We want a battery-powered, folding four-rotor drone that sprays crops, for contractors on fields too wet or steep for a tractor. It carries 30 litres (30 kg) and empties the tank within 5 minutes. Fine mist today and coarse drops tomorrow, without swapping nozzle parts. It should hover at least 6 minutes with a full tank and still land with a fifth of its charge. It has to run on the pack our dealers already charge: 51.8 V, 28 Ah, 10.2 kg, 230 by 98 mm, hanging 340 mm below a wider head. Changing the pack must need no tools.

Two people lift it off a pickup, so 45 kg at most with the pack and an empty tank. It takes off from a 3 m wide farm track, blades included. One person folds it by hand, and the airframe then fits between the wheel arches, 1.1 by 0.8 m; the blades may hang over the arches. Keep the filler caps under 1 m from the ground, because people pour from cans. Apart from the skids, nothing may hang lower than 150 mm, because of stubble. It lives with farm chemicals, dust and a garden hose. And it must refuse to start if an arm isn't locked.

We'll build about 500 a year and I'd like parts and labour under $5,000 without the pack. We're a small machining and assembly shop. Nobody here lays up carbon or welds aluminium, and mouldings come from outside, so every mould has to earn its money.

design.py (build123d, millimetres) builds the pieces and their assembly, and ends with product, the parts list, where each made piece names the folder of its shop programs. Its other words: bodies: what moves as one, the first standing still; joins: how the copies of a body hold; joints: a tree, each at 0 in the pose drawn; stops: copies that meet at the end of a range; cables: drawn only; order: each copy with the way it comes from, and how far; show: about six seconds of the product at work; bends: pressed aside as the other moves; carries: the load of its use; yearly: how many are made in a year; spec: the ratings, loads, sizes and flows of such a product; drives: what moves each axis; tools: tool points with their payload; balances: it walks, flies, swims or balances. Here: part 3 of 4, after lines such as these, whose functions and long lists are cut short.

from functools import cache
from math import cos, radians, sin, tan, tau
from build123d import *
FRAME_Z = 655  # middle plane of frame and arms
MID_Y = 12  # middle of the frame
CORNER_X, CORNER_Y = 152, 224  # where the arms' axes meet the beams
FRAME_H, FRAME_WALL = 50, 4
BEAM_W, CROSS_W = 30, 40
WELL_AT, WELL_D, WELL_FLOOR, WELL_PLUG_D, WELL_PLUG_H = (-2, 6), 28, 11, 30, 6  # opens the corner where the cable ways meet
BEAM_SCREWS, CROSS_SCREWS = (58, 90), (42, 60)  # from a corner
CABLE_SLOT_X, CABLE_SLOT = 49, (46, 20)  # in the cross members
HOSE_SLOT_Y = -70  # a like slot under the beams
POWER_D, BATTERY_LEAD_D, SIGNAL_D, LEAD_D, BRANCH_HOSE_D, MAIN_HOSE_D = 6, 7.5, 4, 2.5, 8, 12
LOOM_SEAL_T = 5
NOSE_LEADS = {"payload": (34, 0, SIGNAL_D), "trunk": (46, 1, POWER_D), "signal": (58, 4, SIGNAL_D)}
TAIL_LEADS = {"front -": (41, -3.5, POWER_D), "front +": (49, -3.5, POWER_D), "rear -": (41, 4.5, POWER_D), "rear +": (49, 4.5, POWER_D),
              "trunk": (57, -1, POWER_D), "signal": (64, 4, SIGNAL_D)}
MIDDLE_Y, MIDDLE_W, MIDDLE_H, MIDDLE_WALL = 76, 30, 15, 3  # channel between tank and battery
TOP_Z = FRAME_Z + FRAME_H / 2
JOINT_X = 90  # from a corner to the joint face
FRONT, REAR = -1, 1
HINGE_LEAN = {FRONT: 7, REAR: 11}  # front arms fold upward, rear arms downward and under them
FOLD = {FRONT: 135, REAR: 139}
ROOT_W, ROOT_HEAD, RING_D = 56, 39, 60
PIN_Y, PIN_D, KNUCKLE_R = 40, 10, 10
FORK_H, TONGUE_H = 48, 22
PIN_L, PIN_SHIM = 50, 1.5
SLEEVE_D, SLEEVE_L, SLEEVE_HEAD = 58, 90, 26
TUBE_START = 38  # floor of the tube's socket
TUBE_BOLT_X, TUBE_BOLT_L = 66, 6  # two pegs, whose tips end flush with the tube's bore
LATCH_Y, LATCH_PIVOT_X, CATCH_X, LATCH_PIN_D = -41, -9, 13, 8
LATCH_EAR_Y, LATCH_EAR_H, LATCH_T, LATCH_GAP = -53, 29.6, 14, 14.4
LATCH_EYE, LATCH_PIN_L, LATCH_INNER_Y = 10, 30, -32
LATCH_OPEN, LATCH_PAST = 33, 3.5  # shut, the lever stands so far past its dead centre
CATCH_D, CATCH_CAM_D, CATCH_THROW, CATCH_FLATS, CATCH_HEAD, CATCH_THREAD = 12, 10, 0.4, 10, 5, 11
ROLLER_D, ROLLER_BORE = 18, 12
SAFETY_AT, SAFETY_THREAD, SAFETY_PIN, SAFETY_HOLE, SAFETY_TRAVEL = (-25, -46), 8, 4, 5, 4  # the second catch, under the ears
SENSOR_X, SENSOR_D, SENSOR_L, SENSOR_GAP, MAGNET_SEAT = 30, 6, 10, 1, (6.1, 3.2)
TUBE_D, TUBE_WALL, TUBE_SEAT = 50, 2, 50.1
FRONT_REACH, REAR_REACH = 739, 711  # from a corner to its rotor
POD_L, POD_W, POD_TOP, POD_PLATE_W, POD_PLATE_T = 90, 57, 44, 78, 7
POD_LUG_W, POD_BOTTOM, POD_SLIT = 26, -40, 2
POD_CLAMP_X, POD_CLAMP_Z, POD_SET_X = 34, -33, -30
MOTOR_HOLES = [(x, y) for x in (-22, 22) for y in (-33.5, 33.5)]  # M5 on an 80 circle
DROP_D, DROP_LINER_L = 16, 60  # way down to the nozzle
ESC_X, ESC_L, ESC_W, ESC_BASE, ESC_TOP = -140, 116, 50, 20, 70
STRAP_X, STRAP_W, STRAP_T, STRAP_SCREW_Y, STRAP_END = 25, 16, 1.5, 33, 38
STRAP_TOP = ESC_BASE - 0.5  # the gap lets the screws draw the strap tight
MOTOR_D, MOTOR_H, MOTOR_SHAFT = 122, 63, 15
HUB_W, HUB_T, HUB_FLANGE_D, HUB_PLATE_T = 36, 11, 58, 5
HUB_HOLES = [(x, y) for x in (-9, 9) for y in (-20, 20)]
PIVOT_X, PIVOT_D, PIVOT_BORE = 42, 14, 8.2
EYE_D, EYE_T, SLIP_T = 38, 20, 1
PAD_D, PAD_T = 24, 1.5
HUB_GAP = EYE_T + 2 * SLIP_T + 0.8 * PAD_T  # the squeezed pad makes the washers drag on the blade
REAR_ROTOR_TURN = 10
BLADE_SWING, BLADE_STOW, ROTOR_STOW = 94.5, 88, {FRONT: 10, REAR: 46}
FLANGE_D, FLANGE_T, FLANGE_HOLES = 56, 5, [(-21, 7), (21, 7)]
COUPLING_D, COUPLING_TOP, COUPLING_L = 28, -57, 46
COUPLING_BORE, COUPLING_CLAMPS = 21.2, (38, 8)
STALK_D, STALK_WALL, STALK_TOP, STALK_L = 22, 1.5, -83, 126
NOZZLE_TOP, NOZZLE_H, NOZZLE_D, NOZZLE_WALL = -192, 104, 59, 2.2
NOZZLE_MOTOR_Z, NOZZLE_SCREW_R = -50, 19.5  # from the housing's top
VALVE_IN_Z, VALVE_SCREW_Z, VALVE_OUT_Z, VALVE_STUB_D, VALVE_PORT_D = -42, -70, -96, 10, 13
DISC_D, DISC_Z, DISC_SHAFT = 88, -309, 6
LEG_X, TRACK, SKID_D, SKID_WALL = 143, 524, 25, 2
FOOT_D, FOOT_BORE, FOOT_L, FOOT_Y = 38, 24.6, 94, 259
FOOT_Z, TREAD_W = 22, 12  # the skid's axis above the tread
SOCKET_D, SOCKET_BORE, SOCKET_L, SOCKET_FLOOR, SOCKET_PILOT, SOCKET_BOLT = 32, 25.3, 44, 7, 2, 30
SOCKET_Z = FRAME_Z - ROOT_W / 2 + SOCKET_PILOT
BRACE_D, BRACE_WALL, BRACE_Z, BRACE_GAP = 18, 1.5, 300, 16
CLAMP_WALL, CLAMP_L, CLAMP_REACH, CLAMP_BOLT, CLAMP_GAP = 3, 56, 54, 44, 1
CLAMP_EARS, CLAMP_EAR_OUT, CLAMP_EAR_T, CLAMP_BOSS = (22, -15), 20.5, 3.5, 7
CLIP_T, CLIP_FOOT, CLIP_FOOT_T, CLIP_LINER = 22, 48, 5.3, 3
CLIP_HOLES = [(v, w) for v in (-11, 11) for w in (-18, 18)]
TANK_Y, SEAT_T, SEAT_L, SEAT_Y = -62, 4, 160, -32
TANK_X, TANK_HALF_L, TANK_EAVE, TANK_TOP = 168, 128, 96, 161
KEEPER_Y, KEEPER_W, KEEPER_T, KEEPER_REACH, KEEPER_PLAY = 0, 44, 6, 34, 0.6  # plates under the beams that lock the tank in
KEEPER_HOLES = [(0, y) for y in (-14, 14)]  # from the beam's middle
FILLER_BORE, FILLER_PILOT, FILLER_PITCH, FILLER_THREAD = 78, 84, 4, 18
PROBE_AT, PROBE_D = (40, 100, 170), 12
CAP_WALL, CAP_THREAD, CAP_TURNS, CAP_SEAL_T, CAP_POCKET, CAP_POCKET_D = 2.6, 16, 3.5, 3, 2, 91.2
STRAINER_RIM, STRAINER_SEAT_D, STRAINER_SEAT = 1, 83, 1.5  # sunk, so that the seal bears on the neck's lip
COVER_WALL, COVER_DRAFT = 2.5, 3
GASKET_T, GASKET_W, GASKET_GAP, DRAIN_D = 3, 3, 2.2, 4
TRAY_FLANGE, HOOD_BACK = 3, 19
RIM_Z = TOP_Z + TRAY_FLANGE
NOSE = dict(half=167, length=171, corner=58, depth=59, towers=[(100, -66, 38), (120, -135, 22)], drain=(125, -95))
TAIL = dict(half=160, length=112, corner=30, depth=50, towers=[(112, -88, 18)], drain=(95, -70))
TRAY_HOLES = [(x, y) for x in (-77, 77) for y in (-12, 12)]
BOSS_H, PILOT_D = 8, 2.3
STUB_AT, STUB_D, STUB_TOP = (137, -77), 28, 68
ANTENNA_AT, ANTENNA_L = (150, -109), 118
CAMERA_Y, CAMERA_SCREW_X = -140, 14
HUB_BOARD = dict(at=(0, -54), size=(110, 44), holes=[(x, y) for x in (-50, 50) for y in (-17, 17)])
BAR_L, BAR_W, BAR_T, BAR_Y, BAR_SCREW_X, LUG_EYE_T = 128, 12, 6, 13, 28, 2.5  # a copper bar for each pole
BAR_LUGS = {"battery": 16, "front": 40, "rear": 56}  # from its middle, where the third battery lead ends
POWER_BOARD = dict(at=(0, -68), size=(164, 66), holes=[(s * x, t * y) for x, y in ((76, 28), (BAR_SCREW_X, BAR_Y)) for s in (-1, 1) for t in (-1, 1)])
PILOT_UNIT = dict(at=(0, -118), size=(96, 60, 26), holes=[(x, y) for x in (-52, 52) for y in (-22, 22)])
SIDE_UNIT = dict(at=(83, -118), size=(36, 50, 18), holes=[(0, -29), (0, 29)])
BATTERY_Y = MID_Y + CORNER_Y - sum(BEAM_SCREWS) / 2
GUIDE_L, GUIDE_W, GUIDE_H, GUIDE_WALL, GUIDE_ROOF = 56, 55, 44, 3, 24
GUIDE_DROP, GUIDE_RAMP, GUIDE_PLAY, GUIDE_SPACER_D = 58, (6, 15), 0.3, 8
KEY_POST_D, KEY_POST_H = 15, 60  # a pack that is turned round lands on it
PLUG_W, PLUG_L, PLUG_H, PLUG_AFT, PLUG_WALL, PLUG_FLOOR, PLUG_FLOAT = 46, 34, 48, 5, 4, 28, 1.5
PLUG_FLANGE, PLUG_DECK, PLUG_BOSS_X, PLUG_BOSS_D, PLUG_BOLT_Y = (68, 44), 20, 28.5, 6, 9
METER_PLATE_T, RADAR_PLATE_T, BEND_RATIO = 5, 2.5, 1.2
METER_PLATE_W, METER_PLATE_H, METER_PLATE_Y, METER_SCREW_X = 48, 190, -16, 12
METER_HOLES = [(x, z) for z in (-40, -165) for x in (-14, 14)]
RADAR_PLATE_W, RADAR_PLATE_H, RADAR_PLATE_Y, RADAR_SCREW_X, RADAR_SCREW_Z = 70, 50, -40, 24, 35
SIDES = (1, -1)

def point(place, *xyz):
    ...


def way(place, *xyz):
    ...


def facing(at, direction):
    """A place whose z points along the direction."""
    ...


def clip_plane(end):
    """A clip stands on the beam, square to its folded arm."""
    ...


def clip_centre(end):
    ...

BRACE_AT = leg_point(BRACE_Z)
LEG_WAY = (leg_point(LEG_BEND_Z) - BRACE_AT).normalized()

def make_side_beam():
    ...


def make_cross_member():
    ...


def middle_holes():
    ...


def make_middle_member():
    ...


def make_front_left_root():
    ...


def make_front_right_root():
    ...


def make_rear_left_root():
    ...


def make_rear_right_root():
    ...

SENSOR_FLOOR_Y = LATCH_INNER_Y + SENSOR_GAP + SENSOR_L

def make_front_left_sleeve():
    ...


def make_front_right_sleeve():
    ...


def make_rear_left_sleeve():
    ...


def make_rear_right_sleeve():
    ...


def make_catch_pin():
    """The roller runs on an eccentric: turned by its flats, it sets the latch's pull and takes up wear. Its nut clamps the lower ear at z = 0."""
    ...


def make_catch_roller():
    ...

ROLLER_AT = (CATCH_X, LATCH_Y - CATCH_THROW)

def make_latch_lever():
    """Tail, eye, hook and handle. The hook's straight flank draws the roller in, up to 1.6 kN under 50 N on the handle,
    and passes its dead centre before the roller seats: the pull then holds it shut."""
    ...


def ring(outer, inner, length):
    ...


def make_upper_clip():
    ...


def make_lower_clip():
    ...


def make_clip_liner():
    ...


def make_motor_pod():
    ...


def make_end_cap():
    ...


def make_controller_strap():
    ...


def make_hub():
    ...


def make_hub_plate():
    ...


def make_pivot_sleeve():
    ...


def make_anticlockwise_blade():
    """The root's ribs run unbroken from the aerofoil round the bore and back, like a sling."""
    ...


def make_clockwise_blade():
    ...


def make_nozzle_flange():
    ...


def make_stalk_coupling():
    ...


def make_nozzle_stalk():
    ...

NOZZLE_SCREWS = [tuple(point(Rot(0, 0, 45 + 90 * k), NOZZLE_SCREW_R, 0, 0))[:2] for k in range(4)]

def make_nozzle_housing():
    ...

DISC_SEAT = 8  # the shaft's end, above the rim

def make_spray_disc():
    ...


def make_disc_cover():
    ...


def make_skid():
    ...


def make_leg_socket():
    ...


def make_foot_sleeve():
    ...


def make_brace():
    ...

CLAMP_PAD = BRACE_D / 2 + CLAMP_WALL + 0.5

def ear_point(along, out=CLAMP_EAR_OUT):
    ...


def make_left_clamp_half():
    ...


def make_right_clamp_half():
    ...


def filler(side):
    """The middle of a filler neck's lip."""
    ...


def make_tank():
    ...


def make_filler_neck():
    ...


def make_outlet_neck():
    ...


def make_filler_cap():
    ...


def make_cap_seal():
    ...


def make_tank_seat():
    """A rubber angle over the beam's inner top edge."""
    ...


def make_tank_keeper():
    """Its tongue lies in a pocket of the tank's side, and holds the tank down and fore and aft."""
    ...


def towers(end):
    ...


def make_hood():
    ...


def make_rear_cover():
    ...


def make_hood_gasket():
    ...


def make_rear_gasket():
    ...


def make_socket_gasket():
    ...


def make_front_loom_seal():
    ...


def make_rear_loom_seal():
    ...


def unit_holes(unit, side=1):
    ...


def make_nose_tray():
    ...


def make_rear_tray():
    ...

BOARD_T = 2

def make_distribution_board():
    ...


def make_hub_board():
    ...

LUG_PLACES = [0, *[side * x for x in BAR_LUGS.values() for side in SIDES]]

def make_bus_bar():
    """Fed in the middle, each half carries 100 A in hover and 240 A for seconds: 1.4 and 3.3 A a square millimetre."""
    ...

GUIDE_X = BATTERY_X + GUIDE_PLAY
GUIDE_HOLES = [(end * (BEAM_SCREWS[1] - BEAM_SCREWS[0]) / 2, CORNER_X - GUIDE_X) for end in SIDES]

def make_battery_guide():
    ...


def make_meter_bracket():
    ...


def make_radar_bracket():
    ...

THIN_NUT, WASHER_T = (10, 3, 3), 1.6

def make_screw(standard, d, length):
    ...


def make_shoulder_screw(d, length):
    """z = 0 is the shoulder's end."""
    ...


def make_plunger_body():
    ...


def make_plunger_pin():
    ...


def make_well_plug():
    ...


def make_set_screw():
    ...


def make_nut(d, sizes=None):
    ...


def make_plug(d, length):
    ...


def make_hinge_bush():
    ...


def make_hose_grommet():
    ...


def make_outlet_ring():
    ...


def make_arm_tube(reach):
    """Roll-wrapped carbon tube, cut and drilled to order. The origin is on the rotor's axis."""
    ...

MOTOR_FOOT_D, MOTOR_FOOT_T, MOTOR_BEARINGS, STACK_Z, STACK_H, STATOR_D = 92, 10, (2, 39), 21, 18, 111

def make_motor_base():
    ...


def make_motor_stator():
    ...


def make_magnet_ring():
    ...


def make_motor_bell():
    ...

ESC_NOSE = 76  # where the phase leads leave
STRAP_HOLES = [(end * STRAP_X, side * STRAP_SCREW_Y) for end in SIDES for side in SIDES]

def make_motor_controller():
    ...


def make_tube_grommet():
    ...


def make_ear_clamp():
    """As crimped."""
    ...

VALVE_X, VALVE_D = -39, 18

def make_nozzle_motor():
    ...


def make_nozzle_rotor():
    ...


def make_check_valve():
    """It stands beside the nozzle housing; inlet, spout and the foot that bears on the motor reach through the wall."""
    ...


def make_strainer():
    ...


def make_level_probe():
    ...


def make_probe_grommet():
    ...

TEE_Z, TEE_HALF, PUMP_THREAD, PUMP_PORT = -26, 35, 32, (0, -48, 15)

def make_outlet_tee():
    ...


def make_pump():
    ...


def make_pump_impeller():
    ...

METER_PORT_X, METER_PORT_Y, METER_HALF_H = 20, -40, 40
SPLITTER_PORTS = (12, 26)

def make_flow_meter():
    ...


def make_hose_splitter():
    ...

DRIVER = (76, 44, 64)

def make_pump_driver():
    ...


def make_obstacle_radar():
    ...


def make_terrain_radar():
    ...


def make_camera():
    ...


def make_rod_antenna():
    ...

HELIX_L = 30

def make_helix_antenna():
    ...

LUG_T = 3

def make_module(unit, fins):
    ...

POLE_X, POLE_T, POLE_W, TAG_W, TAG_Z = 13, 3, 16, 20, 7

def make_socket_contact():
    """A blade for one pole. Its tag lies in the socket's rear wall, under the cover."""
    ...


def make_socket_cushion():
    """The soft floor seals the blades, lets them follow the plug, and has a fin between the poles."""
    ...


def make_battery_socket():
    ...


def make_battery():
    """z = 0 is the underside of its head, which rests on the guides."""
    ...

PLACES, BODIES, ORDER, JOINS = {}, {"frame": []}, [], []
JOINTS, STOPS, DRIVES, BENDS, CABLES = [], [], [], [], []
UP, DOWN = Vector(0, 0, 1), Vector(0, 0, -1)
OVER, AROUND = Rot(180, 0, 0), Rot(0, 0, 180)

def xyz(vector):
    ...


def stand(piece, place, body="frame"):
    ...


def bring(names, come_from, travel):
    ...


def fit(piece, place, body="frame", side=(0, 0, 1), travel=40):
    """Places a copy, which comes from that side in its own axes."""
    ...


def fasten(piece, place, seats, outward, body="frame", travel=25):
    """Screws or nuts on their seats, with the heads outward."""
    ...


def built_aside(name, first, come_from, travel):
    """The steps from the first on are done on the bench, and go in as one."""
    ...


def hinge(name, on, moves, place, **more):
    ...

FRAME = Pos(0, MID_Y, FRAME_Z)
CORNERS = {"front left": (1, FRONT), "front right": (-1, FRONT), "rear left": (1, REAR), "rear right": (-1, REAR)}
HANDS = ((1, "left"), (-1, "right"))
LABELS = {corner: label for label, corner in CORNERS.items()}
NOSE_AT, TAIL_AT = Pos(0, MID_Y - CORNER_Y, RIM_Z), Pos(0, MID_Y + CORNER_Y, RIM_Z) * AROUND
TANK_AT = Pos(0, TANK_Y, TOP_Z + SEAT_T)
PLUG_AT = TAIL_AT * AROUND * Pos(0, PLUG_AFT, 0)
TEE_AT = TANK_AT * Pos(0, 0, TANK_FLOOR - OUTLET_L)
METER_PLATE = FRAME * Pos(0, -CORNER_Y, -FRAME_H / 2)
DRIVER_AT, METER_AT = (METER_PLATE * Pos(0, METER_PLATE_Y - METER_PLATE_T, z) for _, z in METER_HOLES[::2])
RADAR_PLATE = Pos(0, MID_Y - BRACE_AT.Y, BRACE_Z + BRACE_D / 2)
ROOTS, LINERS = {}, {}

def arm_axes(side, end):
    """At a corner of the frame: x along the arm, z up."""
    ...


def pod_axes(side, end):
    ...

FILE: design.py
def joint_axes(side, end):
    """On the joint face, with the pin on +y."""
    return arm_axes(side, end) * Pos(JOINT_X, 0, 0) * Rot(180 * (side == end), 0, 0)


def pump_axes(side):
    return TEE_AT * Pos(side * TEE_HALF, 0, TEE_Z) * Rot(0, side * 90, 0)


def build_frame():
    for end, label in ((FRONT, "Front"), (REAR, "Rear")):
        first, member = len(ORDER), FRAME * Pos(0, end * CORNER_Y, 0)
        fit("Cross member", member)
        for side, hand in HANDS:
            ROOTS[side, end] = fit(f"{label} {hand} root", member * Pos(side * CORNER_X, 0, 0) * Rot(180 * (end == REAR), 0, 0), side=(side, 0, 0), travel=50)
        for face in SIDES:
            fasten("Frame screw", member, [(side * (CORNER_X - x), 0, face * FRAME_H / 2) for side in SIDES for x in CROSS_SCREWS], (0, 0, face))
        built_aside(f"{label} end", first, (0, end, 0), 70)
        if end == FRONT:
            bring([stand("Side beam", FRAME * Pos(side * CORNER_X, 0, 0)) for side in SIDES], (0, 1, 0), 70)
    for face, ends in ((1, [FRONT]), (-1, SIDES)):
        fasten("Frame screw", FRAME, [(side * CORNER_X, end * (CORNER_Y - y), face * FRAME_H / 2) for side in SIDES for end in ends for y in BEAM_SCREWS], (0, 0, face))
    for number, side in enumerate(SIDES, 1):
        for tube, slot in (("Cross member-1", METER_PLATE * Pos(side * CABLE_SLOT_X, 0, 0)),
                           (f"Side beam-{number}", FRAME * Pos(side * CORNER_X, HOSE_SLOT_Y, -FRAME_H / 2) * Rot(0, 0, 90))):
            JOINS.append([fit("Hose grommet", slot, side=DOWN), tube, "snap"])
    middle = Pos(0, MID_Y + MIDDLE_Y, TOP_Z)
    first = len(ORDER)
    fit("Middle member", middle)
    fit("Key post", middle * Pos(0, 0, MIDDLE_WALL))
    fasten("Frame screw", middle, [(0, 0, 0)], DOWN)
    built_aside("middle member", first, UP, 40)
    fasten("Screw M4x8", middle, [(h["at"][0], 0, MIDDLE_WALL) for h in middle_holes()], UP)
    for number, side in enumerate(SIDES, 1):
        guide = Plane((side * GUIDE_X, BATTERY_Y, TOP_Z), (0, side, 0), (side, 0, 0)).location
        fit("Battery guide", guide, side=(0, 1, 0), travel=70)
        for piece, z in (("Guide spacer", 0), ("Washer M5", GUIDE_WALL), ("Guide screw", GUIDE_WALL + 1)):  # these screws also hold the rear spigots
            fasten(piece, guide, [(x, z, out) for x, out in GUIDE_HOLES], (0, 1, 0), travel=65)
        seat = Plane((side * (CORNER_X - BEAM_W / 2 - SEAT_T), SEAT_Y, TOP_Z + SEAT_T), (side, 0, 0), (0, side, 0)).location
        JOINS.append([fit("Tank seat", seat, side=(0, -1, 0)), f"Side beam-{number}", "glue"])
    for side, end in CORNERS.values():  # each clip takes the arm from the far end of its beam
        at, along = clip_plane(end).origin, clip_plane(end).z_dir
        place = FRAME * Rot(180 * (end == REAR), 0, 0) * Plane((side * (CORNER_X + at.X), at.Y - CORNER_Y, 0), (side, 0, 0), along * side).location
        clip = fit("Upper clip" if end == FRONT else "Lower clip", place, side=(1, 0, 0))
        fasten("Screw M4x10", place, [(CLIP_FOOT_T, v, w) for v, w in CLIP_HOLES], (1, 0, 0))
        LINERS[side, end] = fit("Clip liner", place * Pos(clip_centre(end)))
        JOINS.append([LINERS[side, end], clip, "glue"])


def build_landing_gear():
    for side, end in CORNERS.values():
        socket = Pos(side * LEG_X, MID_Y + end * CORNER_Y, SOCKET_Z)
        fit("Leg socket", socket, side=DOWN)
        fasten("Socket screw", socket, [(0, 0, -SOCKET_FLOOR)], DOWN, travel=65)
    skids = {}
    for side in SIDES:
        first, place = len(ORDER), Pos(0, MID_Y, 0) * Rot(0, 0, 90 - side * 90)
        skids[side] = fit("Skid", place)
        for end in SIDES:
            foot = stand("Foot sleeve", place * Pos(TRACK / 2, end * FOOT_Y - FOOT_L / 2, FOOT_Z) * Rot(-90, 0, 0))
            ORDER.append({"put": [foot], "along": skids[side]})
            JOINS.append([foot, skids[side], "press"])
        built_aside(f"skid {len(skids)}", first, DOWN, 50)
        for piece, face in (("Leg bolt", 1), ("Locknut M5", -1)):
            fasten(piece, place, [(LEG_X + face * (SOCKET_D / 2 - 0.05), end * CORNER_Y, SOCKET_Z - SOCKET_BOLT) for end in SIDES], (face, 0, 0), travel=45)
    for end in SIDES:
        place = Pos(0, MID_Y, 0) * Rot(0, 0, 90 - end * 90) * Pos(0, BRACE_AT.Y, BRACE_Z)
        normal = Vector(1, 0, 0).cross(LEG_WAY).normalized()
        for face in SIDES:  # the inner halves, the brace, then the outer halves
            for side in SIDES:
                seat = place * Plane((side * BRACE_AT.X, 0, 0), (-side, 0, 0), normal * face).location
                JOINS.append([fit("Right clamp half" if side == face else "Left clamp half", seat, travel=25), skids[side * end], "clamp"])
            if face == 1:
                fit("Brace", place, side=-normal)
        for piece, face in (("Screw M4x30", -1), ("Locknut M4", 1)):
            fasten(piece, place, [Vector(side * (BRACE_AT.X - CLAMP_BOLT), 0, 0) + normal * face * CLAMP_PAD for side in SIDES], normal * face, travel=35)
        for side in SIDES:
            seat = place * Plane((side * BRACE_AT.X, 0, 0), (-side, 0, 0), normal * side).location
            fasten("Clamp screw", seat, [(x, -y, CLAMP_EAR_T) for x, y in map(ear_point, CLAMP_EARS)], UP)


def deck(end):
    """The top of a tray's bosses."""
    return COVER_WALL + BOSS_H - end["depth"]

def build_bays():
    floor = -NOSE["depth"]
    for (side, end), root in ROOTS.items():
        well = FRAME * Pos(side * (CORNER_X + WELL_AT[0]), end * (CORNER_Y - WELL_AT[1]), ROOT_W / 2 - WELL_PLUG_H)
        JOINS.append([fit("Well plug", well), root, "press"])
    for piece, seal, place in (("Nose tray", "Front loom seal", NOSE_AT), ("Rear tray", "Rear loom seal", TAIL_AT)):
        tray = fit(piece, place, travel=80)
        fasten("Screw M4x8", place, [(x, y, 0) for x, y in TRAY_HOLES], UP)
        for side in SIDES:
            JOINS.append([fit(seal, place * Pos(side * CABLE_SLOT_X, 0, -LOOM_SEAL_T / 2) * Rot(0, 90 - side * 90, 0), side=(0, 0, side)), tray, "press"])
    fit("Camera", NOSE_AT * Pos(0, CAMERA_Y, floor), side=DOWN)
    fasten("Screw M3x8", NOSE_AT, [(side * CAMERA_SCREW_X, CAMERA_Y, floor + COVER_WALL) for side in SIDES], UP)
    for side in SIDES:
        place = NOSE_AT * Pos(side * ANTENNA_AT[0], ANTENNA_AT[1], floor)
        fit("Rod antenna", place, side=DOWN)
        fasten("Antenna nut", place, [(0, 0, COVER_WALL)], UP)
    for piece, unit, side, thick in (("Hub board", HUB_BOARD, 1, BOARD_T), ("Flight controller", PILOT_UNIT, 1, LUG_T),
                                     ("Power module", SIDE_UNIT, 1, LUG_T), ("Radio receiver", SIDE_UNIT, -1, LUG_T)):
        fit(piece, NOSE_AT * Pos(side * unit["at"][0], unit["at"][1], deck(NOSE)), travel=100)
        fasten("Tapping screw", NOSE_AT, [(x, y, deck(NOSE) + thick) for x, y in unit_holes(unit, side)], UP)
    first, place = len(ORDER), TAIL_AT * Pos(*POWER_BOARD["at"], deck(TAIL))
    board, top = fit("Distribution board", place), BOARD_T + BAR_T
    JOINS.extend([fit("Bus bar", place * Pos(0, pole * BAR_Y, BOARD_T)), board, "solder"] for pole in SIDES)
    built_aside("power board", first, UP, 100)
    fasten("Tapping screw", place, [(x, y, BOARD_T) for x, y in POWER_BOARD["holes"][:4]], UP)
    fasten("Bar screw", place, [(x, y, top) for x, y in POWER_BOARD["holes"][4:]], UP)
    for piece, z in (("Cable lug", top), ("Lug screw", top + LUG_EYE_T)):
        fasten(piece, place, [(x, pole * BAR_Y, z) for x in LUG_PLACES for pole in SIDES], UP)
    socket = stand("Battery socket", PLUG_AT)
    bring([socket, stand("Socket cushion", PLUG_AT), *[stand("Socket contact", PLUG_AT * Pos(side * POLE_X, 0, 0)) for side in SIDES]], UP, 40)
    fasten("Socket bolt", TAIL_AT, [(0, end * PLUG_BOLT_Y, -TRAY_FLANGE - FRAME_H) for end in SIDES], DOWN, travel=65)
    JOINS.append([fit("Socket gasket", PLUG_AT * Pos(0, 0, PLUG_DECK)), socket, "glue"])


def build_sensors():
    first = len(ORDER)
    fit("Meter bracket", METER_PLATE)
    meter = fit("Flow meter", METER_AT, side=(0, -1, 0))
    for side in SIDES:  # the meter's push-in collets hold and seal these stems
        JOINS.append([fit("Hose splitter", METER_AT * Pos(side * METER_PORT_X, METER_PORT_Y, METER_HALF_H) * Rot(0, 0, 90 - side * 90), travel=15), meter, "press"])
    fit("Pump driver", DRIVER_AT, side=(0, -1, 0))
    fasten("Screw M4x12", METER_PLATE, [(x, METER_PLATE_Y, z) for x, z in METER_HOLES], (0, 1, 0))
    built_aside("metering unit", first, DOWN, 30)
    fasten("Screw M4x10", METER_PLATE, [(side * METER_SCREW_X, 0, -METER_PLATE_T) for side in SIDES], DOWN)
    fit("Radar bracket", RADAR_PLATE)
    fit("Terrain radar", RADAR_PLATE * Pos(0, 0, -BRACE_D), side=DOWN)
    fasten("Screw M4x30", RADAR_PLATE, [(side * RADAR_SCREW_X, 0, RADAR_PLATE_T) for side in SIDES], UP, travel=35)
    fit("Obstacle radar", RADAR_PLATE * Pos(0, RADAR_PLATE_Y, RADAR_SCREW_Z), side=(0, -1, 0))
    fasten("Screw M4x8", RADAR_PLATE, [(side * RADAR_SCREW_X, RADAR_PLATE_Y + RADAR_PLATE_T, RADAR_SCREW_Z) for side in SIDES], (0, 1, 0))


def close_bays():
    for piece, strip, tray, bay, end in (("Hood", "Hood gasket", "Nose tray-1", NOSE_AT, NOSE), ("Rear cover", "Rear gasket", "Rear tray-1", TAIL_AT, TAIL)):
        JOINS.append([fit(strip, bay), tray, "glue"])
        first, place = len(ORDER), bay * Pos(0, 0, GASKET_GAP)
        cover = fit(piece, place, travel=60)
        if end is TAIL:
            for side in SIDES:
                JOINS.append([fit("Satellite antenna", place * Pos(side * STUB_AT[0], STUB_AT[1], STUB_TOP - COVER_WALL), side=DOWN, travel=70), cover, "glue"])
            built_aside("rear cover", first, UP, 60)
            fasten("Screw M3x8", place, [(side * PLUG_BOSS_X, -PLUG_AFT, PLUG_DECK + COVER_WALL) for side in SIDES], UP, travel=50)
        fasten("Tapping screw", place, [(x, y, z - COVER_WALL) for x, y, z in towers(end)], DOWN, travel=110)


def stowed(side, end):
    """An arm that is ready to fold: its latch open, its blades side by side."""
    label = LABELS[side, end]
    return {f"{label} safety": SAFETY_TRAVEL, f"{label} latch": LATCH_OPEN,
            f"{label} pivot A": -end * BLADE_STOW, f"{label} pivot B": end * BLADE_STOW, f"{label} rotor": side * ROTOR_STOW[end]}


def before_folding(side, end):
    """The rear arm folds first."""
    rear = LABELS[side, REAR]
    return stowed(side, end) | ({} if end == REAR else stowed(side, REAR) | {f"{rear} fold": FOLD[REAR]})


def locknut(d, place, body="frame"):
    """With its washer, from below."""
    fit(f"Washer M{d}", place * OVER, body, travel=15)
    fit(f"Locknut M{d}", place * OVER * Pos(0, 0, WASHER_T), body, travel=15)


def build_arm(label, side, end):
    arm, lever = f"{label} arm", f"{label} lever"
    joint, pod = joint_axes(side, end), pod_axes(side, end)
    knuckle = joint * Rot(0, side * HINGE_LEAN[end], 0)
    pin, pivot = knuckle * Pos(0, PIN_Y, 0), knuckle * Pos(LATCH_PIVOT_X, LATCH_Y, 0)
    head_up = Rot(180 * (side == end), 0, 0)
    upright = pin * head_up
    root = ROOTS[side, end]

    first = len(ORDER)
    sleeve = fit(f"{label.capitalize()} sleeve", joint, arm)
    for face in SIDES:
        JOINS.append([fit("Hinge bush", pin * facing((0, 0, face * TONGUE_H / 2), (0, 0, face)), arm), sleeve, "press"])
    sensor = fit("Lock sensor", knuckle * facing((SENSOR_X, SENSOR_FLOOR_Y, 0), (0, -1, 0)), arm)
    bench, wheel = len(ORDER), knuckle * Pos(*ROLLER_AT, -LATCH_T / 2)
    roller = fit("Catch roller", wheel, arm)
    JOINS.append([fit("Roller bush", wheel, arm), roller, "press"])
    built_aside(f"{label} roller", bench, way(knuckle, 0, -1, 0), 30)
    catch = knuckle * Pos(CATCH_X, LATCH_Y, 0) * Rot(0, 180 * (side == end), 0)
    fit("Catch pin", catch * Pos(0, 0, -LATCH_GAP / 2), arm, travel=50)
    locknut(6, catch * Pos(0, 0, -LATCH_EAR_H / 2), arm)
    tube = fit("Front arm tube" if end == FRONT else "Rear arm tube", pod, arm, (1, 0, 0), 60)
    for face in SIDES:
        fasten("Tube bolt", joint, [(TUBE_BOLT_X, face * SLEEVE_D / 2, 0)], (0, face, 0), arm)
    mount = fit("Motor pod", pod, arm, (1, 0, 0), 110)
    fasten("Pod set screw", pod, [(POD_SET_X, 0, POD_TOP - 1.5)], UP, arm)  # a peg through the tube's wall, against twist
    fasten("Pod screw", pod, [(x * POD_CLAMP_X, -POD_LUG_W / 2, POD_CLAMP_Z) for x in SIDES], (0, -1, 0), arm, 30)
    cap = fit("End cap", pod * Pos(POD_L / 2, 0, 0) * Rot(0, 90, 0), arm)
    JOINS.append([fit("Tube grommet", pod * Pos(ESC_X, 0, 0), arm), tube, "glue"])
    controller = fit("Motor controller", pod * Pos(ESC_X, 0, 0), arm)
    straps = [fit("Controller strap", pod * Pos(ESC_X + x * STRAP_X, 0, 0), arm, DOWN, 55) for x in SIDES]
    fasten("Screw M3x8", pod, [(ESC_X + x, y, STRAP_TOP - STRAP_T) for x, y in STRAP_HOLES], DOWN, arm)
    JOINS.extend([[sensor, sleeve, "glue"], [tube, sleeve, "glue"], [mount, tube, "clamp"], [cap, tube, "press"],
                  *[[half, tube, "clamp"] for half in (controller, *straps)]])
    built_aside(arm, first, way(knuckle, 1, 0, 0), 30)
    shoulder = upright * Pos(0, 0, FORK_H / 2 + PIN_SHIM - PIN_L)  # the nuts seat on the pins' shoulders, so that nothing is pinched
    fit("Hinge shim", upright * Pos(0, 0, FORK_H / 2), travel=10)
    fit("Hinge pin", shoulder, travel=70)
    locknut(8, shoulder)

    first = len(ORDER)
    latch = fit("Latch lever", knuckle, lever)
    JOINS.append([fit("Lever bush", pivot * Pos(0, 0, -LATCH_T / 2), lever), latch, "press"])
    JOINS.append([fit("Lock magnet", knuckle * facing((SENSOR_X, LATCH_INNER_Y - MAGNET_SEAT[1], 0), (0, 1, 0)), lever), latch, "glue"])
    built_aside(lever, first, way(knuckle, 0.07, -1, 0), 30)
    shoulder = pivot * head_up * Pos(0, 0, LATCH_EAR_H / 2 - LATCH_PIN_L)
    fit("Latch pin", shoulder, travel=45)
    locknut(6, shoulder)
    safety = knuckle * Pos(SAFETY_AT) * head_up * OVER * Pos(0, 0, LATCH_EAR_H / 2)
    bring([stand("Safety catch", safety), stand("Safety pin", safety, f"{label} knob")], way(safety, 0, 0, 1), 20)
    hinge(f"{label} safety", "frame", f"{label} knob", safety, type="slide", range=[0, SAFETY_TRAVEL])
    hinge(f"{label} latch", "frame", lever, pivot * OVER, range=[0, LATCH_OPEN], after={f"{label} safety": SAFETY_TRAVEL}, holds_by=[*BODIES[f"{label} knob"], latch])
    hinge(f"{label} fold", "frame", arm, pin, range=[0, FOLD[end]], after=before_folding(side, end), holds_by=[latch, roller])
    STOPS.extend([{"joint": f"{label} fold", "at": 0, "between": [sleeve, root]}, {"joint": f"{label} fold", "at": FOLD[end], "between": [tube, LINERS[side, end]]},
                  {"joint": f"{label} latch", "at": 0, "between": [latch, roller]}, {"joint": f"{label} latch", "at": LATCH_OPEN, "between": [latch, root]}])
    BENDS.append([LINERS[side, end], tube])


def build_rotor(label, side, end):
    arm, rotor = f"{label} arm", f"{label} propeller"
    motor = pod_axes(side, end) * Pos(0, 0, POD_TOP)
    spun = motor * Rot(0, 0, 90 + side * REAR_ROTOR_TURN * (end == REAR))
    fixed = [stand("Motor base", motor, arm), stand("Motor stator", motor, arm), *[stand("Motor bearing", motor * Pos(0, 0, z), arm) for z in MOTOR_BEARINGS]]
    moving = [stand("Motor bell", spun, rotor), stand("Motor magnet ring", spun, rotor)]
    bring(fixed + moving, UP, 40)
    fasten("Motor screw", motor, [(x, y, -POD_PLATE_T) for x, y in MOTOR_HOLES], DOWN, arm)
    hinge(f"{label} rotor", arm, rotor, motor)
    DRIVES.append({"joint": f"{label} rotor", "by": [fixed[0], moving[0]], "rated": 8.4, "peak": 16, "speed": 3700 * 6})

    hub = spun * Pos(0, 0, MOTOR_H)
    fit("Propeller hub", hub, rotor)
    fasten("Hub screw", hub, [(x, y, HUB_T) for x, y in HUB_HOLES], UP, rotor)
    for letter, turn in (("A", 0), ("B", 180)):
        pivot = hub * Rot(0, 0, turn) * Pos(PIVOT_X, 0, HUB_T)
        fit("Pivot sleeve", pivot, rotor)
        fit("Blade washer", pivot, rotor)
        blade = fit("Anticlockwise blade" if side == end else "Clockwise blade", pivot * Pos(0, 0, SLIP_T + EYE_T / 2), f"{label} blade {letter}")
        washer = fit("Blade washer", pivot * Pos(0, 0, SLIP_T + EYE_T), rotor)
        fit("Blade pad", pivot * Pos(0, 0, 2 * SLIP_T + EYE_T), rotor)
        hinge(f"{label} pivot {letter}", rotor, f"{label} blade {letter}", pivot, range=[-BLADE_SWING, BLADE_SWING], holds_by=[washer, blade])
    plate = hub * Pos(0, 0, HUB_T + HUB_GAP)
    fit("Hub plate", plate, rotor)
    fasten("Pivot washer", plate, [(x * PIVOT_X, 0, HUB_PLATE_T) for x in SIDES], UP, rotor)
    fasten("Pivot bolt", plate, [(x * PIVOT_X, 0, HUB_PLATE_T + 2) for x in SIDES], UP, rotor, 40)


def build_nozzle(label, side, end):
    arm, spinner, pod = f"{label} arm", f"{label} spinner", pod_axes(side, end)
    first, top = len(ORDER), pod * Pos(0, 0, NOZZLE_TOP)
    motor = top * Pos(0, 0, NOZZLE_MOTOR_Z)
    housing = fit("Nozzle housing", top, arm)
    unit = [stand("Nozzle motor", motor, arm), stand("Nozzle motor rotor", motor, spinner)]
    bring(unit, DOWN, 70)
    fasten("Screw M3x8", motor, [(x, y, 2.5) for x, y in NOZZLE_SCREWS], UP, arm, 45)
    fit("Check valve", top, arm, (-1, 0, 0))
    fasten("Valve screw", top, [(VALVE_X - VALVE_D / 2, 0, VALVE_SCREW_Z)], (-1, 0, 0), arm, 35)
    bench = len(ORDER)
    disc = fit("Spray disc", pod * Pos(0, 0, DISC_Z), spinner)
    JOINS.append([fit("Disc cover", pod * Pos(0, 0, DISC_Z), spinner), disc, "weld"])  # ultrasonically, at the studs
    built_aside(spinner, bench, DOWN, 40)
    fasten("Screw M3x8", pod, [(0, 0, DISC_Z + DISC_SEAT - 2)], DOWN, spinner)
    stalk = fit("Nozzle stalk", pod * Pos(0, 0, STALK_TOP - STALK_L), arm)
    coupling = fit("Stalk coupling", pod * Pos(0, 0, COUPLING_TOP - COUPLING_L), arm)
    JOINS.extend([fit("Coupling clamp", pod * Pos(0, 0, COUPLING_TOP - down), arm, travel=50), coupling, "crimp"] for down in COUPLING_CLAMPS)
    flange = fit("Nozzle flange", pod * Pos(0, 0, POD_BOTTOM), arm)
    liner = fit("Drop liner", pod * Pos(0, 0, TUBE_WALL + 1.5 - TUBE_D / 2 - DROP_LINER_L), arm, travel=50)
    JOINS.extend([[stalk, housing, "glue"], [coupling, stalk, "press"], [coupling, flange, "press"], [liner, flange, "glue"]])
    built_aside(f"{label} nozzle", first, DOWN, 30)
    fasten("Screw M4x12", pod, [(x, y, POD_BOTTOM - FLANGE_T) for x, y in FLANGE_HOLES], DOWN, arm)
    hinge(f"{label} disc", arm, spinner, motor)
    DRIVES.append({"joint": f"{label} disc", "by": unit, "rated": 0.13, "peak": 0.25, "speed": 15000 * 6})  # 2 l/min at full speed take 0.10 N m


def build_tank():
    """The tank goes in and comes out with its pumps."""
    first = len(ORDER)
    tank = fit("Tank", TANK_AT)
    necks = {side: fit("Filler neck", TANK_AT * filler(side)) for side in SIDES}
    JOINS.extend([neck, tank, "weld"] for neck in (*necks.values(), fit("Outlet neck", TEE_AT * OVER)))
    grommet = fit("Probe grommet", TANK_AT * Pos(PROBE_AT))
    JOINS.extend([[grommet, tank, "snap"], [fit("Level probe", TANK_AT * Pos(PROBE_AT), travel=550), grommet, "press"]])
    fit("Outlet ring", TEE_AT * Pos(0, 0, -1), side=DOWN)
    fit("Outlet tee", TEE_AT, side=DOWN)
    for side, label in HANDS:
        unit = [stand("Pump", pump_axes(side)), stand("Pump impeller", pump_axes(side), f"{label} impeller")]
        bring(unit, (side, 0, 0), 20)
        hinge(f"{label} pump", "frame", f"{label} impeller", pump_axes(side))
        DRIVES.append({"joint": f"{label} pump", "by": unit, "rated": 0.075, "peak": 0.15, "speed": 9000 * 6})
    built_aside("tank", first, UP, 560)
    JOINS.extend([tank, f"Tank seat-{n}", "rests"] for n in (1, 2))  # it lifts out once its keepers, hoses and leads are off
    for side in SIDES:
        keeper = Pos(side * CORNER_X, KEEPER_Y, TOP_Z - FRAME_H - KEEPER_T) * Rot(0, 0, 90 - side * 90)
        fit("Tank keeper", keeper, side=(1, 0, 0), travel=55)
        fasten("Screw M4x10", keeper, [(x, y, 0) for x, y in KEEPER_HOLES], DOWN)
    for side, label in HANDS:
        lip, body = TANK_AT * filler(side), f"{label} lid"
        JOINS.append([fit("Filler strainer", lip * Pos(0, 0, -STRAINER_SEAT), travel=80), necks[side], "rests"])
        first, place = len(ORDER), lip * Pos(0, 0, 0.85 * CAP_SEAL_T)
        cap = fit("Filler cap", place, body)
        JOINS.append([fit("Cap seal", place * Pos(0, 0, -CAP_SEAL_T), body, DOWN), cap, "press"])
        built_aside(body, first, way(lip, 0, 0, 1), 35)
        hinge(f"{label} cap", "frame", body, place, type="screw", pitch=FILLER_PITCH, range=[0, CAP_TURNS * 360], comes_out=True)
    JOINS.append([fit("Battery", Pos(0, BATTERY_Y, TOP_Z + GUIDE_H), travel=480), "Battery socket-1", "snap"])


build_frame()
build_landing_gear()
for label, corner in CORNERS.items():
    build_arm(label, *corner)
    build_rotor(label, *corner)
    build_nozzle(label, *corner)
build_bays()
close_bays()
build_sensors()
build_tank()


# ---------------------------------------------------------------- cables and hoses

RED, BLACK, HOSE = "red rubber", "black rubber", "clear"
# The loom crosses each hinge in a braided sleeve, and lies coiled in the arm. It pays out the 100 mm that folding takes,
# and a shock cord draws it back
COIL_R, COIL_TURNS, COIL_START, CORD_D = 17.5, 4, 160, 4
# Connectors, from the middle of their board, on the +x side
POWER_PORTS = {**{f"{name} {pole}": (x, side * BAR_Y) for name, x in BAR_LUGS.items() for pole, side in zip("+-", SIDES)},
               "trunk": (72, 12), "signal": (72, -5), "antenna": (72, -15)}
LUG_Z = deck(TAIL) + BOARD_T + BAR_T + LUG_EYE_T + 2
HUB_PORTS = {"trunk": (34, 14), "signal": (46, 2), "supply": (34, -15), "link": (0, -15), "payload": (13, 14)}


def run(d, corners, body, beyond=(), far_body=None):
    """Straights from corner to corner, with bends of a little over three diameters. The corners beyond belong to far_body."""
    points = [Vector(p) for p in (*corners, *beyond)]
    ways = [(b - a).normalized() for a, b in zip(points, points[1:])]
    reach = [0, *(3.1 * d * tan(radians(u.get_angle(v)) / 2) for u, v in zip(ways, ways[1:])), 0]
    through = []
    for k, (a, b, heading) in enumerate(zip(points, points[1:], ways)):
        room = min(1, (b - a).length / max(reach[k] + reach[k + 1], 1))
        start, stop = a + heading * reach[k] * room, b - heading * reach[k + 1] * room
        for at, index in ((start, k), (stop, k + 1))[:1 + ((stop - start).length > 1)]:
            through.append([body if index < len(corners) else far_body, xyz(at), xyz(heading)])
    return through


def cable(d, finish, corners, body="frame"):
    CABLES.append({"d": d, "finish": finish, "through": run(d, corners, body)})


def coil(place, start, stop, y, z, body):
    """A loose helix along x, which begins and ends on the side of (y, z)."""
    steps, through = 6 * COIL_TURNS, []
    for k in range(steps + 1):
        out = Vector(0, y, z).normalized().rotate(Axis.X, 60 * k) * COIL_R * min(1, 0.6 + 0.2 * min(k, steps - k))
        heading = Vector((stop - start) / COIL_TURNS / tau, -out.Z, out.Y).normalized()
        through.append([body, xyz(point(place, start + (stop - start) * k / steps, out.Y, out.Z)), xyz(way(place, *heading))])
    return through


def spots(place, *points):
    return [point(place, *p) for p in points]


def wire_corner(label, side, end):
    arm, axes, pod = f"{label} arm", arm_axes(side, end), pod_axes(side, end)
    inward = -side * end  # toward the hinge pin, across the arm

    def corner(which, out, along, up):
        """From a corner on this side: outward, away from the frame's middle, up."""
        return point(FRAME, side * (CORNER_X + out), which * (CORNER_Y + along), up)

    def from_board(which, port, up):
        """From a board's connector over the flange, down through the seal and along the cross member."""
        bay, unit, ports, tray, leads = (NOSE_AT, HUB_BOARD, HUB_PORTS, NOSE, NOSE_LEADS) if which == FRONT else (TAIL_AT, POWER_BOARD, POWER_PORTS, TAIL, TAIL_LEADS)
        x, y, (slot_x, along, _), over = -which * side * ports[port][0], unit["at"][1] + ports[port][1], leads[port], 25 - up
        return [*spots(bay, (x, y, LUG_Z if port[-1] in "+-" else deck(tray) + BOARD_T), (x, y, over)), corner(which, slot_x - CORNER_X, along, over + RIM_Z - FRAME_Z),
                corner(which, slot_x - CORNER_X, along, up)]

    joint = axes * Pos(JOINT_X, 0, 0)
    throat = joint * Rot(0, -end * HINGE_LEAN[end], 0)

    def along_arm(d, finish, start, y, z, last):
        """Across the hinge, through the coil and on to the pod."""
        beside = y if d == BRANCH_HOSE_D else y / 2  # leaves room for the lock sensor's lead
        sleeve = [*spots(throat, (8, beside, z), (TUBE_START + 6, beside, z)), *spots(joint, (COIL_START - 70, y, z), (COIL_START - 35, y, z))]
        through = run(d, [*start, point(joint, -6, y, z)], "frame", sleeve, arm)
        through += coil(pod, COIL_START - (pod.position - joint.position).length, ESC_X - 60, y, z, arm)
        CABLES.append({"d": d, "finish": finish, "through": through + run(d, spots(pod, (ESC_X - 26, y, z), *last), arm)})

    def to_controller(d, finish, start, y, z, at_x):
        along_arm(d, finish, start, y, z, [(ESC_X + at_x, y, z), (ESC_X + at_x, y, TUBE_D / 2 + 0.5)])

    for pole, finish, up in (("+", RED, 5.4), ("-", BLACK, -5.4)):
        if end == FRONT:
            start = [*from_board(REAR, f"front {pole}", up), corner(REAR, 0, -2, up), point(axes, 0, 0, up)]
        else:
            start = [*from_board(REAR, f"rear {pole}", up), point(axes, 7.5, 0, up)]
        to_controller(POWER_D, finish, start, 0, up, -0.7 * up)
    to_controller(SIGNAL_D, BLACK, [*from_board(end, "signal", 0), point(axes, 2.7, -7 * inward, 0)], -7 * inward, 0, 0)
    cable(LEAD_D, BLACK, [*spots(throat, (SENSOR_X, SENSOR_FLOOR_Y * inward, 0), (SENSOR_X, -8 * inward, 0), (TUBE_START + 10, -8 * inward, 0)),
                          point(joint, COIL_START, -4 * inward, 0), *spots(pod, (ESC_X - 6, -4 * inward, 0), (ESC_X - 6, -6 * inward, TUBE_D / 2))], arm)
    cable(CORD_D, BLACK, [point(joint, COIL_START - 35, 0, 0), *spots(pod, (ESC_X - 5, 3 * inward, 0), (ESC_X - 5, 6 * inward, TUBE_D / 2))], arm)

    outlet = METER_AT * Pos(side * METER_PORT_X, METER_PORT_Y, METER_HALF_H + SPLITTER_PORTS[end == FRONT])
    if end == FRONT:
        low = outlet.position.Z - FRAME_Z
        start = [*spots(outlet, (side * 13, 0, 0), (side * 38, 0, 0)), corner(end, -94, -2, low), corner(end, -94, -2, 0), point(axes, 4.9, 7 * inward, 0)]
    else:
        start = [*spots(outlet, (side * 13, 0, 0), (side * 70, 0, 0)), *spots(FRAME, (side * 120, -195, -85), (side * 150, -145, -36),
                 (side * CORNER_X, HOSE_SLOT_Y - 14, -34), (side * CORNER_X, HOSE_SLOT_Y + 20, -10)), corner(REAR, 4.6, -140, 0), point(axes, -0.1, 7 * inward, 0)]
        cable(POWER_D, BLACK, [*from_board(REAR, "trunk", 0), corner(REAR, -5, 1, 0), corner(FRONT, -5, 1, 0),
                               *reversed(from_board(FRONT, "trunk", 0))])
        x, y = POWER_PORTS["antenna"]
        cable(LEAD_D, BLACK, spots(TAIL_AT, (-side * x, POWER_BOARD["at"][1] + y, deck(TAIL) + BOARD_T), (-side * x, POWER_BOARD["at"][1] + y, 8),
                                   (-side * 112, -70, 16), (-side * STUB_AT[0], STUB_AT[1], 20), (-side * STUB_AT[0], STUB_AT[1], GASKET_GAP + STUB_TOP - COVER_WALL - HELIX_L)))
    inlet = NOZZLE_TOP + VALVE_IN_Z
    along_arm(BRANCH_HOSE_D, HOSE, start, 7 * inward, 0, [(-110, 7 * inward, 0), (-60, 0, 4), (2.2, 0, 4), (2.2, 0, inlet), (VALVE_X, 0, inlet)])
    cable(SIGNAL_D, BLACK, spots(pod, (ESC_X + 4, 7 * inward, TUBE_D / 2), (ESC_X + 4, 7 * inward, 9), (-60, -8 * inward, 0), (-30, 0, -5), (-4.2, 0, -5),
                                 (-4.2, 0, NOZZLE_TOP), (0, 7, NOZZLE_TOP - 25), (0, 7, NOZZLE_TOP + NOZZLE_MOTOR_Z)), arm)
    for y in (-7, 0, 7):
        cable(5, BLACK, spots(pod, (ESC_X + ESC_NOSE, y, POD_TOP + 5), (0.4 - MOTOR_FOOT_D / 2, y, POD_TOP + 5)), arm)


def wire_body():
    board, hub_y, units_y, top = deck(NOSE) + BOARD_T, HUB_BOARD["at"][1], SIDE_UNIT["at"][1], deck(NOSE) + SIDE_UNIT["size"][2]

    def from_hub(port, side, over):
        x, y = HUB_PORTS[port]
        return spots(NOSE_AT, (side * x, hub_y + y, board), (side * x, hub_y + y, over))

    for side, pole, finish in ((1, "+", RED), (-1, "-", BLACK)):
        x, y = POWER_PORTS[f"battery {pole}"]
        y += POWER_BOARD["at"][1]
        for k in (-1, 0, 1):  # three leads and three terminals share each pole's current
            tag, wall = side * POLE_X + BATTERY_LEAD_D * k, -PLUG_AFT - PLUG_L / 2
            cable(BATTERY_LEAD_D, finish, spots(TAIL_AT, (tag, wall, TAG_Z), (tag, y, TAG_Z), (k * x, y, LUG_Z)))
        unit_x = side * (SIDE_UNIT["at"][0] - SIDE_UNIT["size"][0] / 2)  # the flight controller's own leads to power module and radio
        cable(SIGNAL_D, BLACK, spots(NOSE_AT, (unit_x, units_y, top - 6), (side * PILOT_UNIT["size"][0] / 2, units_y, top - 6)))
        slot_x = side * NOSE_LEADS["payload"][0]
        cable(SIGNAL_D, BLACK, from_hub("payload", side, 14) + spots(NOSE_AT, (slot_x, 0, 14), (slot_x, 0, -80), (slot_x, METER_PLATE_Y - METER_PLATE_T, -80)))
        radio = -SIDE_UNIT["at"][0] + side * 14
        cable(LEAD_D, BLACK, spots(NOSE_AT, (radio, units_y + 4, top), (radio, units_y + 4, -12), (side * ANTENNA_AT[0], ANTENNA_AT[1], -12),
                                   (side * ANTENNA_AT[0], ANTENNA_AT[1], 8 - NOSE["depth"])))
        port = point(pump_axes(side), *PUMP_PORT)
        meter = point(METER_AT, side * METER_PORT_X, METER_PORT_Y, -METER_HALF_H)
        cable(MAIN_HOSE_D, HOSE, [port, (port.X, -170, port.Z), (meter.X, meter.Y, 385), meter])
        driver = point(DRIVER_AT, side * DRIVER[0] / 2, -45, -34)
        cable(SIGNAL_D, BLACK, [driver, driver + (side * 14, 0, 0), (side * 48, -236, 520), (side * 66, -200, 480), (side * 66, -192, 280),
                                (side * 105, -150, port.Z), point(pump_axes(side), 0, -25, 70)])
        radar = point(RADAR_PLATE, *((0, 42, -BRACE_D - 26) if side == 1 else (0, RADAR_PLATE_Y, 62)))
        cable(LEAD_D, BLACK, [*spots(DRIVER_AT, (side * 29, 0, -30), (side * 29, 20, -30), (side * 10, 20, -180)), (0, -208, radar.Z), radar])
    module_x = SIDE_UNIT["at"][0] - 16
    cable(SIGNAL_D, RED, from_hub("supply", 1, -8) + spots(NOSE_AT, (module_x, units_y + 14, -8), (module_x, units_y + 14, top)))
    cable(1.5, BLACK, from_hub("link", 1, -32) + spots(NOSE_AT, (0, PILOT_UNIT["at"][1] + PILOT_UNIT["size"][1] / 2, -32)))  # a flat cable
    video, under = spots(NOSE_AT, *[(-module_x - 10, units_y - 10, z) for z in (top - 4, -16)]), deck(NOSE) - 2
    for x, y, start in ((1.4, units_y + 8, from_hub("supply", -1, -16)), (-1.4, units_y - 10, video)):  # to the camera, under the flight controller
        cable(LEAD_D, BLACK, start + spots(NOSE_AT, (-58, y, -16), (-58, y, under), (x, CAMERA_Y, under), (x, CAMERA_Y, -NOSE["depth"])))
    cable(LEAD_D, BLACK, [point(DRIVER_AT, 0, -15, -44), point(METER_AT, 0, -15, 28)])
    probe = point(TANK_AT, PROBE_AT[0], PROBE_AT[1] + 13, PROBE_AT[2] + 4)
    behind = TANK_Y + TANK_HALF_L + 3
    cable(LEAD_D, "white rubber", [probe, (probe.X, behind, probe.Z), (probe.X, behind, 286), (probe.X, -190, 286), (30, -190, 575), point(DRIVER_AT, 30, 0, -15)])


for label, corner in CORNERS.items():
    wire_corner(label, *corner)
wire_body()

if __name__ == "__main__":
    def copies(piece, shape):
        return [place * shape for place in PLACES[piece]]

    assembly = Compound(children=[
        *copies("Side beam", make_side_beam()),  # Side beam
        *copies("Cross member", make_cross_member()),  # Cross member
        *copies("Middle member", make_middle_member()),  # Middle member
        *copies("Front left root", make_front_left_root()),  # Front left root
        *copies("Front right root", make_front_right_root()),  # Front right root
        *copies("Rear left root", make_rear_left_root()),  # Rear left root
        *copies("Rear right root", make_rear_right_root()),  # Rear right root
        *copies("Front left sleeve", make_front_left_sleeve()),  # Front left sleeve
        *copies("Front right sleeve", make_front_right_sleeve()),  # Front right sleeve
        *copies("Rear left sleeve", make_rear_left_sleeve()),  # Rear left sleeve
        *copies("Rear right sleeve", make_rear_right_sleeve()),  # Rear right sleeve
        *copies("Catch pin", make_catch_pin()),  # Catch pin
        *copies("Catch roller", make_catch_roller()),  # Catch roller
        *copies("Latch lever", make_latch_lever()),  # Latch lever
        *copies("Upper clip", make_upper_clip()),  # Upper clip
        *copies("Lower clip", make_lower_clip()),  # Lower clip
        *copies("Clip liner", make_clip_liner()),  # Clip liner
        *copies("Motor pod", make_motor_pod()),  # Motor pod
        *copies("End cap", make_end_cap()),  # End cap
        *copies("Controller strap", make_controller_strap()),  # Controller strap
        *copies("Propeller hub", make_hub()),  # Propeller hub
        *copies("Hub plate", make_hub_plate()),  # Hub plate
        *copies("Pivot sleeve", make_pivot_sleeve()),  # Pivot sleeve
        *copies("Anticlockwise blade", make_anticlockwise_blade()),  # Anticlockwise blade
        *copies("Clockwise blade", make_clockwise_blade()),  # Clockwise blade
        *copies("Nozzle flange", make_nozzle_flange()),  # Nozzle flange
        *copies("Stalk coupling", make_stalk_coupling()),  # Stalk coupling
        *copies("Nozzle stalk", make_nozzle_stalk()),  # Nozzle stalk
        *copies("Nozzle housing", make_nozzle_housing()),  # Nozzle housing
        *copies("Spray disc", make_spray_disc()),  # Spray disc
        *copies("Disc cover", make_disc_cover()),  # Disc cover
        *copies("Skid", make_skid()),  # Skid
        *copies("Leg socket", make_leg_socket()),  # Leg socket
        *copies("Foot sleeve", make_foot_sleeve()),  # Foot sleeve
        *copies("Brace", make_brace()),  # Brace
        *copies("Left clamp half", make_left_clamp_half()),  # Left clamp half
        *copies("Right clamp half", make_right_clamp_half()),  # Right clamp half
        *copies("Tank", make_tank()),  # Tank
        *copies("Outlet neck", make_outlet_neck()),  # Outlet neck
        *copies("Filler neck", make_filler_neck()),  # Filler neck

        *copies("Filler cap", make_filler_cap()),  # Filler cap
        *copies("Cap seal", make_cap_seal()),  # Cap seal
        *copies("Tank seat", make_tank_seat()),  # Tank seat
        *copies("Tank keeper", make_tank_keeper()),  # Tank keeper
        *copies("Hood", make_hood()),  # Hood
        *copies("Rear cover", make_rear_cover()),  # Rear cover
        *copies("Hood gasket", make_hood_gasket()),  # Hood gasket
        *copies("Rear gasket", make_rear_gasket()),  # Rear gasket
        *copies("Socket gasket", make_socket_gasket()),  # Socket gasket
        *copies("Front loom seal", make_front_loom_seal()),  # Front loom seal
        *copies("Rear loom seal", make_rear_loom_seal()),  # Rear loom seal
        *copies("Nose tray", make_nose_tray()),  # Nose tray
        *copies("Rear tray", make_rear_tray()),  # Rear tray
        *copies("Distribution board", make_distribution_board()),  # Distribution board
        *copies("Hub board", make_hub_board()),  # Hub board
        *copies("Bus bar", make_bus_bar()),  # Bus bar
        *copies("Battery guide", make_battery_guide()),  # Battery guide
        *copies("Meter bracket", make_meter_bracket()),  # Meter bracket
        *copies("Radar bracket", make_radar_bracket()),  # Radar bracket
        *copies("Front arm tube", make_arm_tube(FRONT_REACH)),  # Front arm tube
        *copies("Rear arm tube", make_arm_tube(REAR_REACH)),  # Rear arm tube
        *copies("Motor base", make_motor_base()),  # Motor base
        *copies("Motor stator", make_motor_stator()),  # Motor stator
        *copies("Motor bearing", ring(32, MOTOR_SHAFT, 9)),  # Motor bearing
        *copies("Motor bell", make_motor_bell()),  # Motor bell
        *copies("Motor magnet ring", make_magnet_ring()),  # Motor magnet ring
        *copies("Motor controller", make_motor_controller()),  # Motor controller
        *copies("Nozzle motor", make_nozzle_motor()),  # Nozzle motor
        *copies("Nozzle motor rotor", make_nozzle_rotor()),  # Nozzle motor rotor
        *copies("Check valve", make_check_valve()),  # Check valve
        *copies("Pump", make_pump()),  # Pump
        *copies("Pump impeller", make_pump_impeller()),  # Pump impeller
        *copies("Outlet tee", make_outlet_tee()),  # Outlet tee
        *copies("Outlet ring", make_outlet_ring()),  # Outlet ring
        *copies("Flow meter", make_flow_meter()),  # Flow meter
        *copies("Hose splitter", make_hose_splitter()),  # Hose splitter
        *copies("Filler strainer", make_strainer()),  # Filler strainer
        *copies("Level probe", make_level_probe()),  # Level probe
        *copies("Pump driver", make_pump_driver()),  # Pump driver
        *copies("Battery", make_battery()),  # Battery
        *copies("Battery socket", make_battery_socket()),  # Battery socket
        *copies("Socket contact", make_socket_contact()),  # Socket contact
        *copies("Socket cushion", make_socket_cushion()),  # Socket cushion
        *copies("Key post", ring(KEY_POST_D, 5, KEY_POST_H)),  # Key post
        *copies("Cable lug", ring(11, 5.3, LUG_EYE_T)),  # Cable lug
        *copies("Well plug", make_well_plug()),  # Well plug
        *copies("Hose grommet", make_hose_grommet()),  # Hose grommet
        *copies("Flight controller", make_module(PILOT_UNIT, 14)),  # Flight controller
        *copies("Power module", make_module(SIDE_UNIT, 5)),  # Power module
        *copies("Radio receiver", make_module(SIDE_UNIT, 3)),  # Radio receiver
        *copies("Rod antenna", make_rod_antenna()),  # Rod antenna
        *copies("Satellite antenna", make_helix_antenna()),  # Satellite antenna
        *copies("Camera", make_camera()),  # Camera
        *copies("Obstacle radar", make_obstacle_radar()),  # Obstacle radar
        *copies("Terrain radar", make_terrain_radar()),  # Terrain radar
        *copies("Lock sensor", make_plug(SENSOR_D, SENSOR_L)),  # Lock sensor
        *copies("Lock magnet", make_plug(6, 3)),  # Lock magnet
        *copies("Hinge bush", make_hinge_bush()),  # Hinge bush
        *copies("Hinge pin", make_shoulder_screw(PIN_D, PIN_L)),  # Hinge pin
        *copies("Hinge shim", ring(16, PIN_D + 0.1, PIN_SHIM)),  # Hinge shim
        *copies("Latch pin", make_shoulder_screw(LATCH_PIN_D, LATCH_PIN_L)),  # Latch pin
        *copies("Lever bush", ring(LATCH_EYE + 0.04, LATCH_PIN_D + 0.03, LATCH_T)),  # Lever bush
        *copies("Roller bush", ring(ROLLER_BORE + 0.08, CATCH_CAM_D + 0.03, LATCH_T)),  # Roller bush
        *copies("Safety catch", make_plunger_body()),  # Safety catch
        *copies("Safety pin", make_plunger_pin()),  # Safety pin
        *copies("Washer M6", ring(12, 6.4, WASHER_T)),  # Washer M6
        *copies("Washer M5", ring(10, 5.3, 1)),  # Washer M5
        *copies("Guide spacer", ring(GUIDE_SPACER_D, 5.3, GUIDE_WALL)),  # Guide spacer
        *copies("Coupling clamp", make_ear_clamp()),  # Coupling clamp
        *copies("Drop liner", ring(DROP_D - 0.1, DROP_D - 3, DROP_LINER_L)),  # Drop liner
        *copies("Tube grommet", make_tube_grommet()),  # Tube grommet
        *copies("Probe grommet", make_probe_grommet()),  # Probe grommet
        *copies("Blade washer", ring(30, PIVOT_D, SLIP_T)),  # Blade washer
        *copies("Blade pad", ring(PAD_D, PIVOT_D, PAD_T)),  # Blade pad
        *copies("Pivot washer", ring(24, 8.4, 2)),  # Pivot washer
        *copies("Washer M8", ring(16, 8.4, WASHER_T)),  # Washer M8
        *copies("Pod set screw", make_set_screw()),  # Pod set screw
        *copies("Antenna nut", make_nut(6, THIN_NUT)),  # Antenna nut
        *copies("Locknut M4", make_nut(4)),  # Locknut M4
        *copies("Locknut M5", make_nut(5)),  # Locknut M5
        *copies("Locknut M6", make_nut(6)),  # Locknut M6
        *copies("Locknut M8", make_nut(8)),  # Locknut M8
        *copies("Frame screw", make_screw("ISO7380", 5, 12)),  # Frame screw
        *copies("Guide screw", make_screw("ISO7380", 5, 16)),  # Guide screw
        *copies("Lug screw", make_screw("ISO7380", 5, 8)),  # Lug screw
        *copies("Leg bolt", make_screw("ISO7380", 5, 40)),  # Leg bolt
        *copies("Tube bolt", make_screw("ISO7380", 5, TUBE_BOLT_L)),  # Tube bolt
        *copies("Socket bolt", make_screw("ISO4762", 4, 60)),  # Socket bolt
        *copies("Pivot bolt", make_screw("ISO7380", 8, 40)),  # Pivot bolt
        *copies("Socket screw", make_screw("ISO4762", 8, 20)),  # Socket screw
        *copies("Pod screw", make_screw("ISO4762", 5, 25)),  # Pod screw
        *copies("Motor screw", make_screw("ISO4762", 5, 16)),  # Motor screw
        *copies("Hub screw", make_screw("ISO4762", 5, 20)),  # Hub screw
        *copies("Valve screw", make_screw("ISO7380", 3, 30)),  # Valve screw
        *copies("Screw M3x8", make_screw("ISO7380", 3, 8)),  # Screw M3x8
        *copies("Screw M4x8", make_screw("ISO7380", 4, 8)),  # Screw M4x8
        *copies("Screw M4x10", make_screw("ISO7380", 4, 10)),  # Screw M4x10
        *copies("Screw M4x12", make_screw("ISO7380", 4, 12)),  # Screw M4x12
        *copies("Screw M4x30", make_screw("ISO7380", 4, 30)),  # Screw M4x30
        *copies("Tapping screw", make_screw("TAPPING", 2.9, 9.5)),  # Tapping screw
        *copies("Bar screw", make_screw("TAPPING", 2.9, 16)),  # Bar screw
        *copies("Clamp screw", make_screw("TAPPING", 3.5, 13)),  # Clamp screw
    ])


def thread(d, start, direction, length, male=False, pitch=None):
    return {"male": male, "d": d, "pitch": pitch or {3: 0.5, 4: 0.7, 5: 0.8, 6: 1, 8: 1.25}[d],
            "from": xyz(start), "to": xyz(Vector(start) + Vector(direction) * length)}


def made(folder, material, finish, **more):
    return {"folder": folder, "material": material, "finish": finish, **more}


def bought(name, material, finish, grams, threads=None):
    return {"bought": name, "material": material, "finish": finish, "grams": grams, **({"threads": threads} if threads else {})}


def black(name):
    return {"bought": name, "finish": "black stainless steel"}


def each(joint, value):
    return {f"{label} {joint}": value(*corner) if callable(value) else value for label, corner in CORNERS.items()}


ALLOY, HARD_ALLOY, NYLON, EPDM = "aluminium 6061-T6", "aluminium 7075-T6", "PA6-GF30", "rubber EPDM"
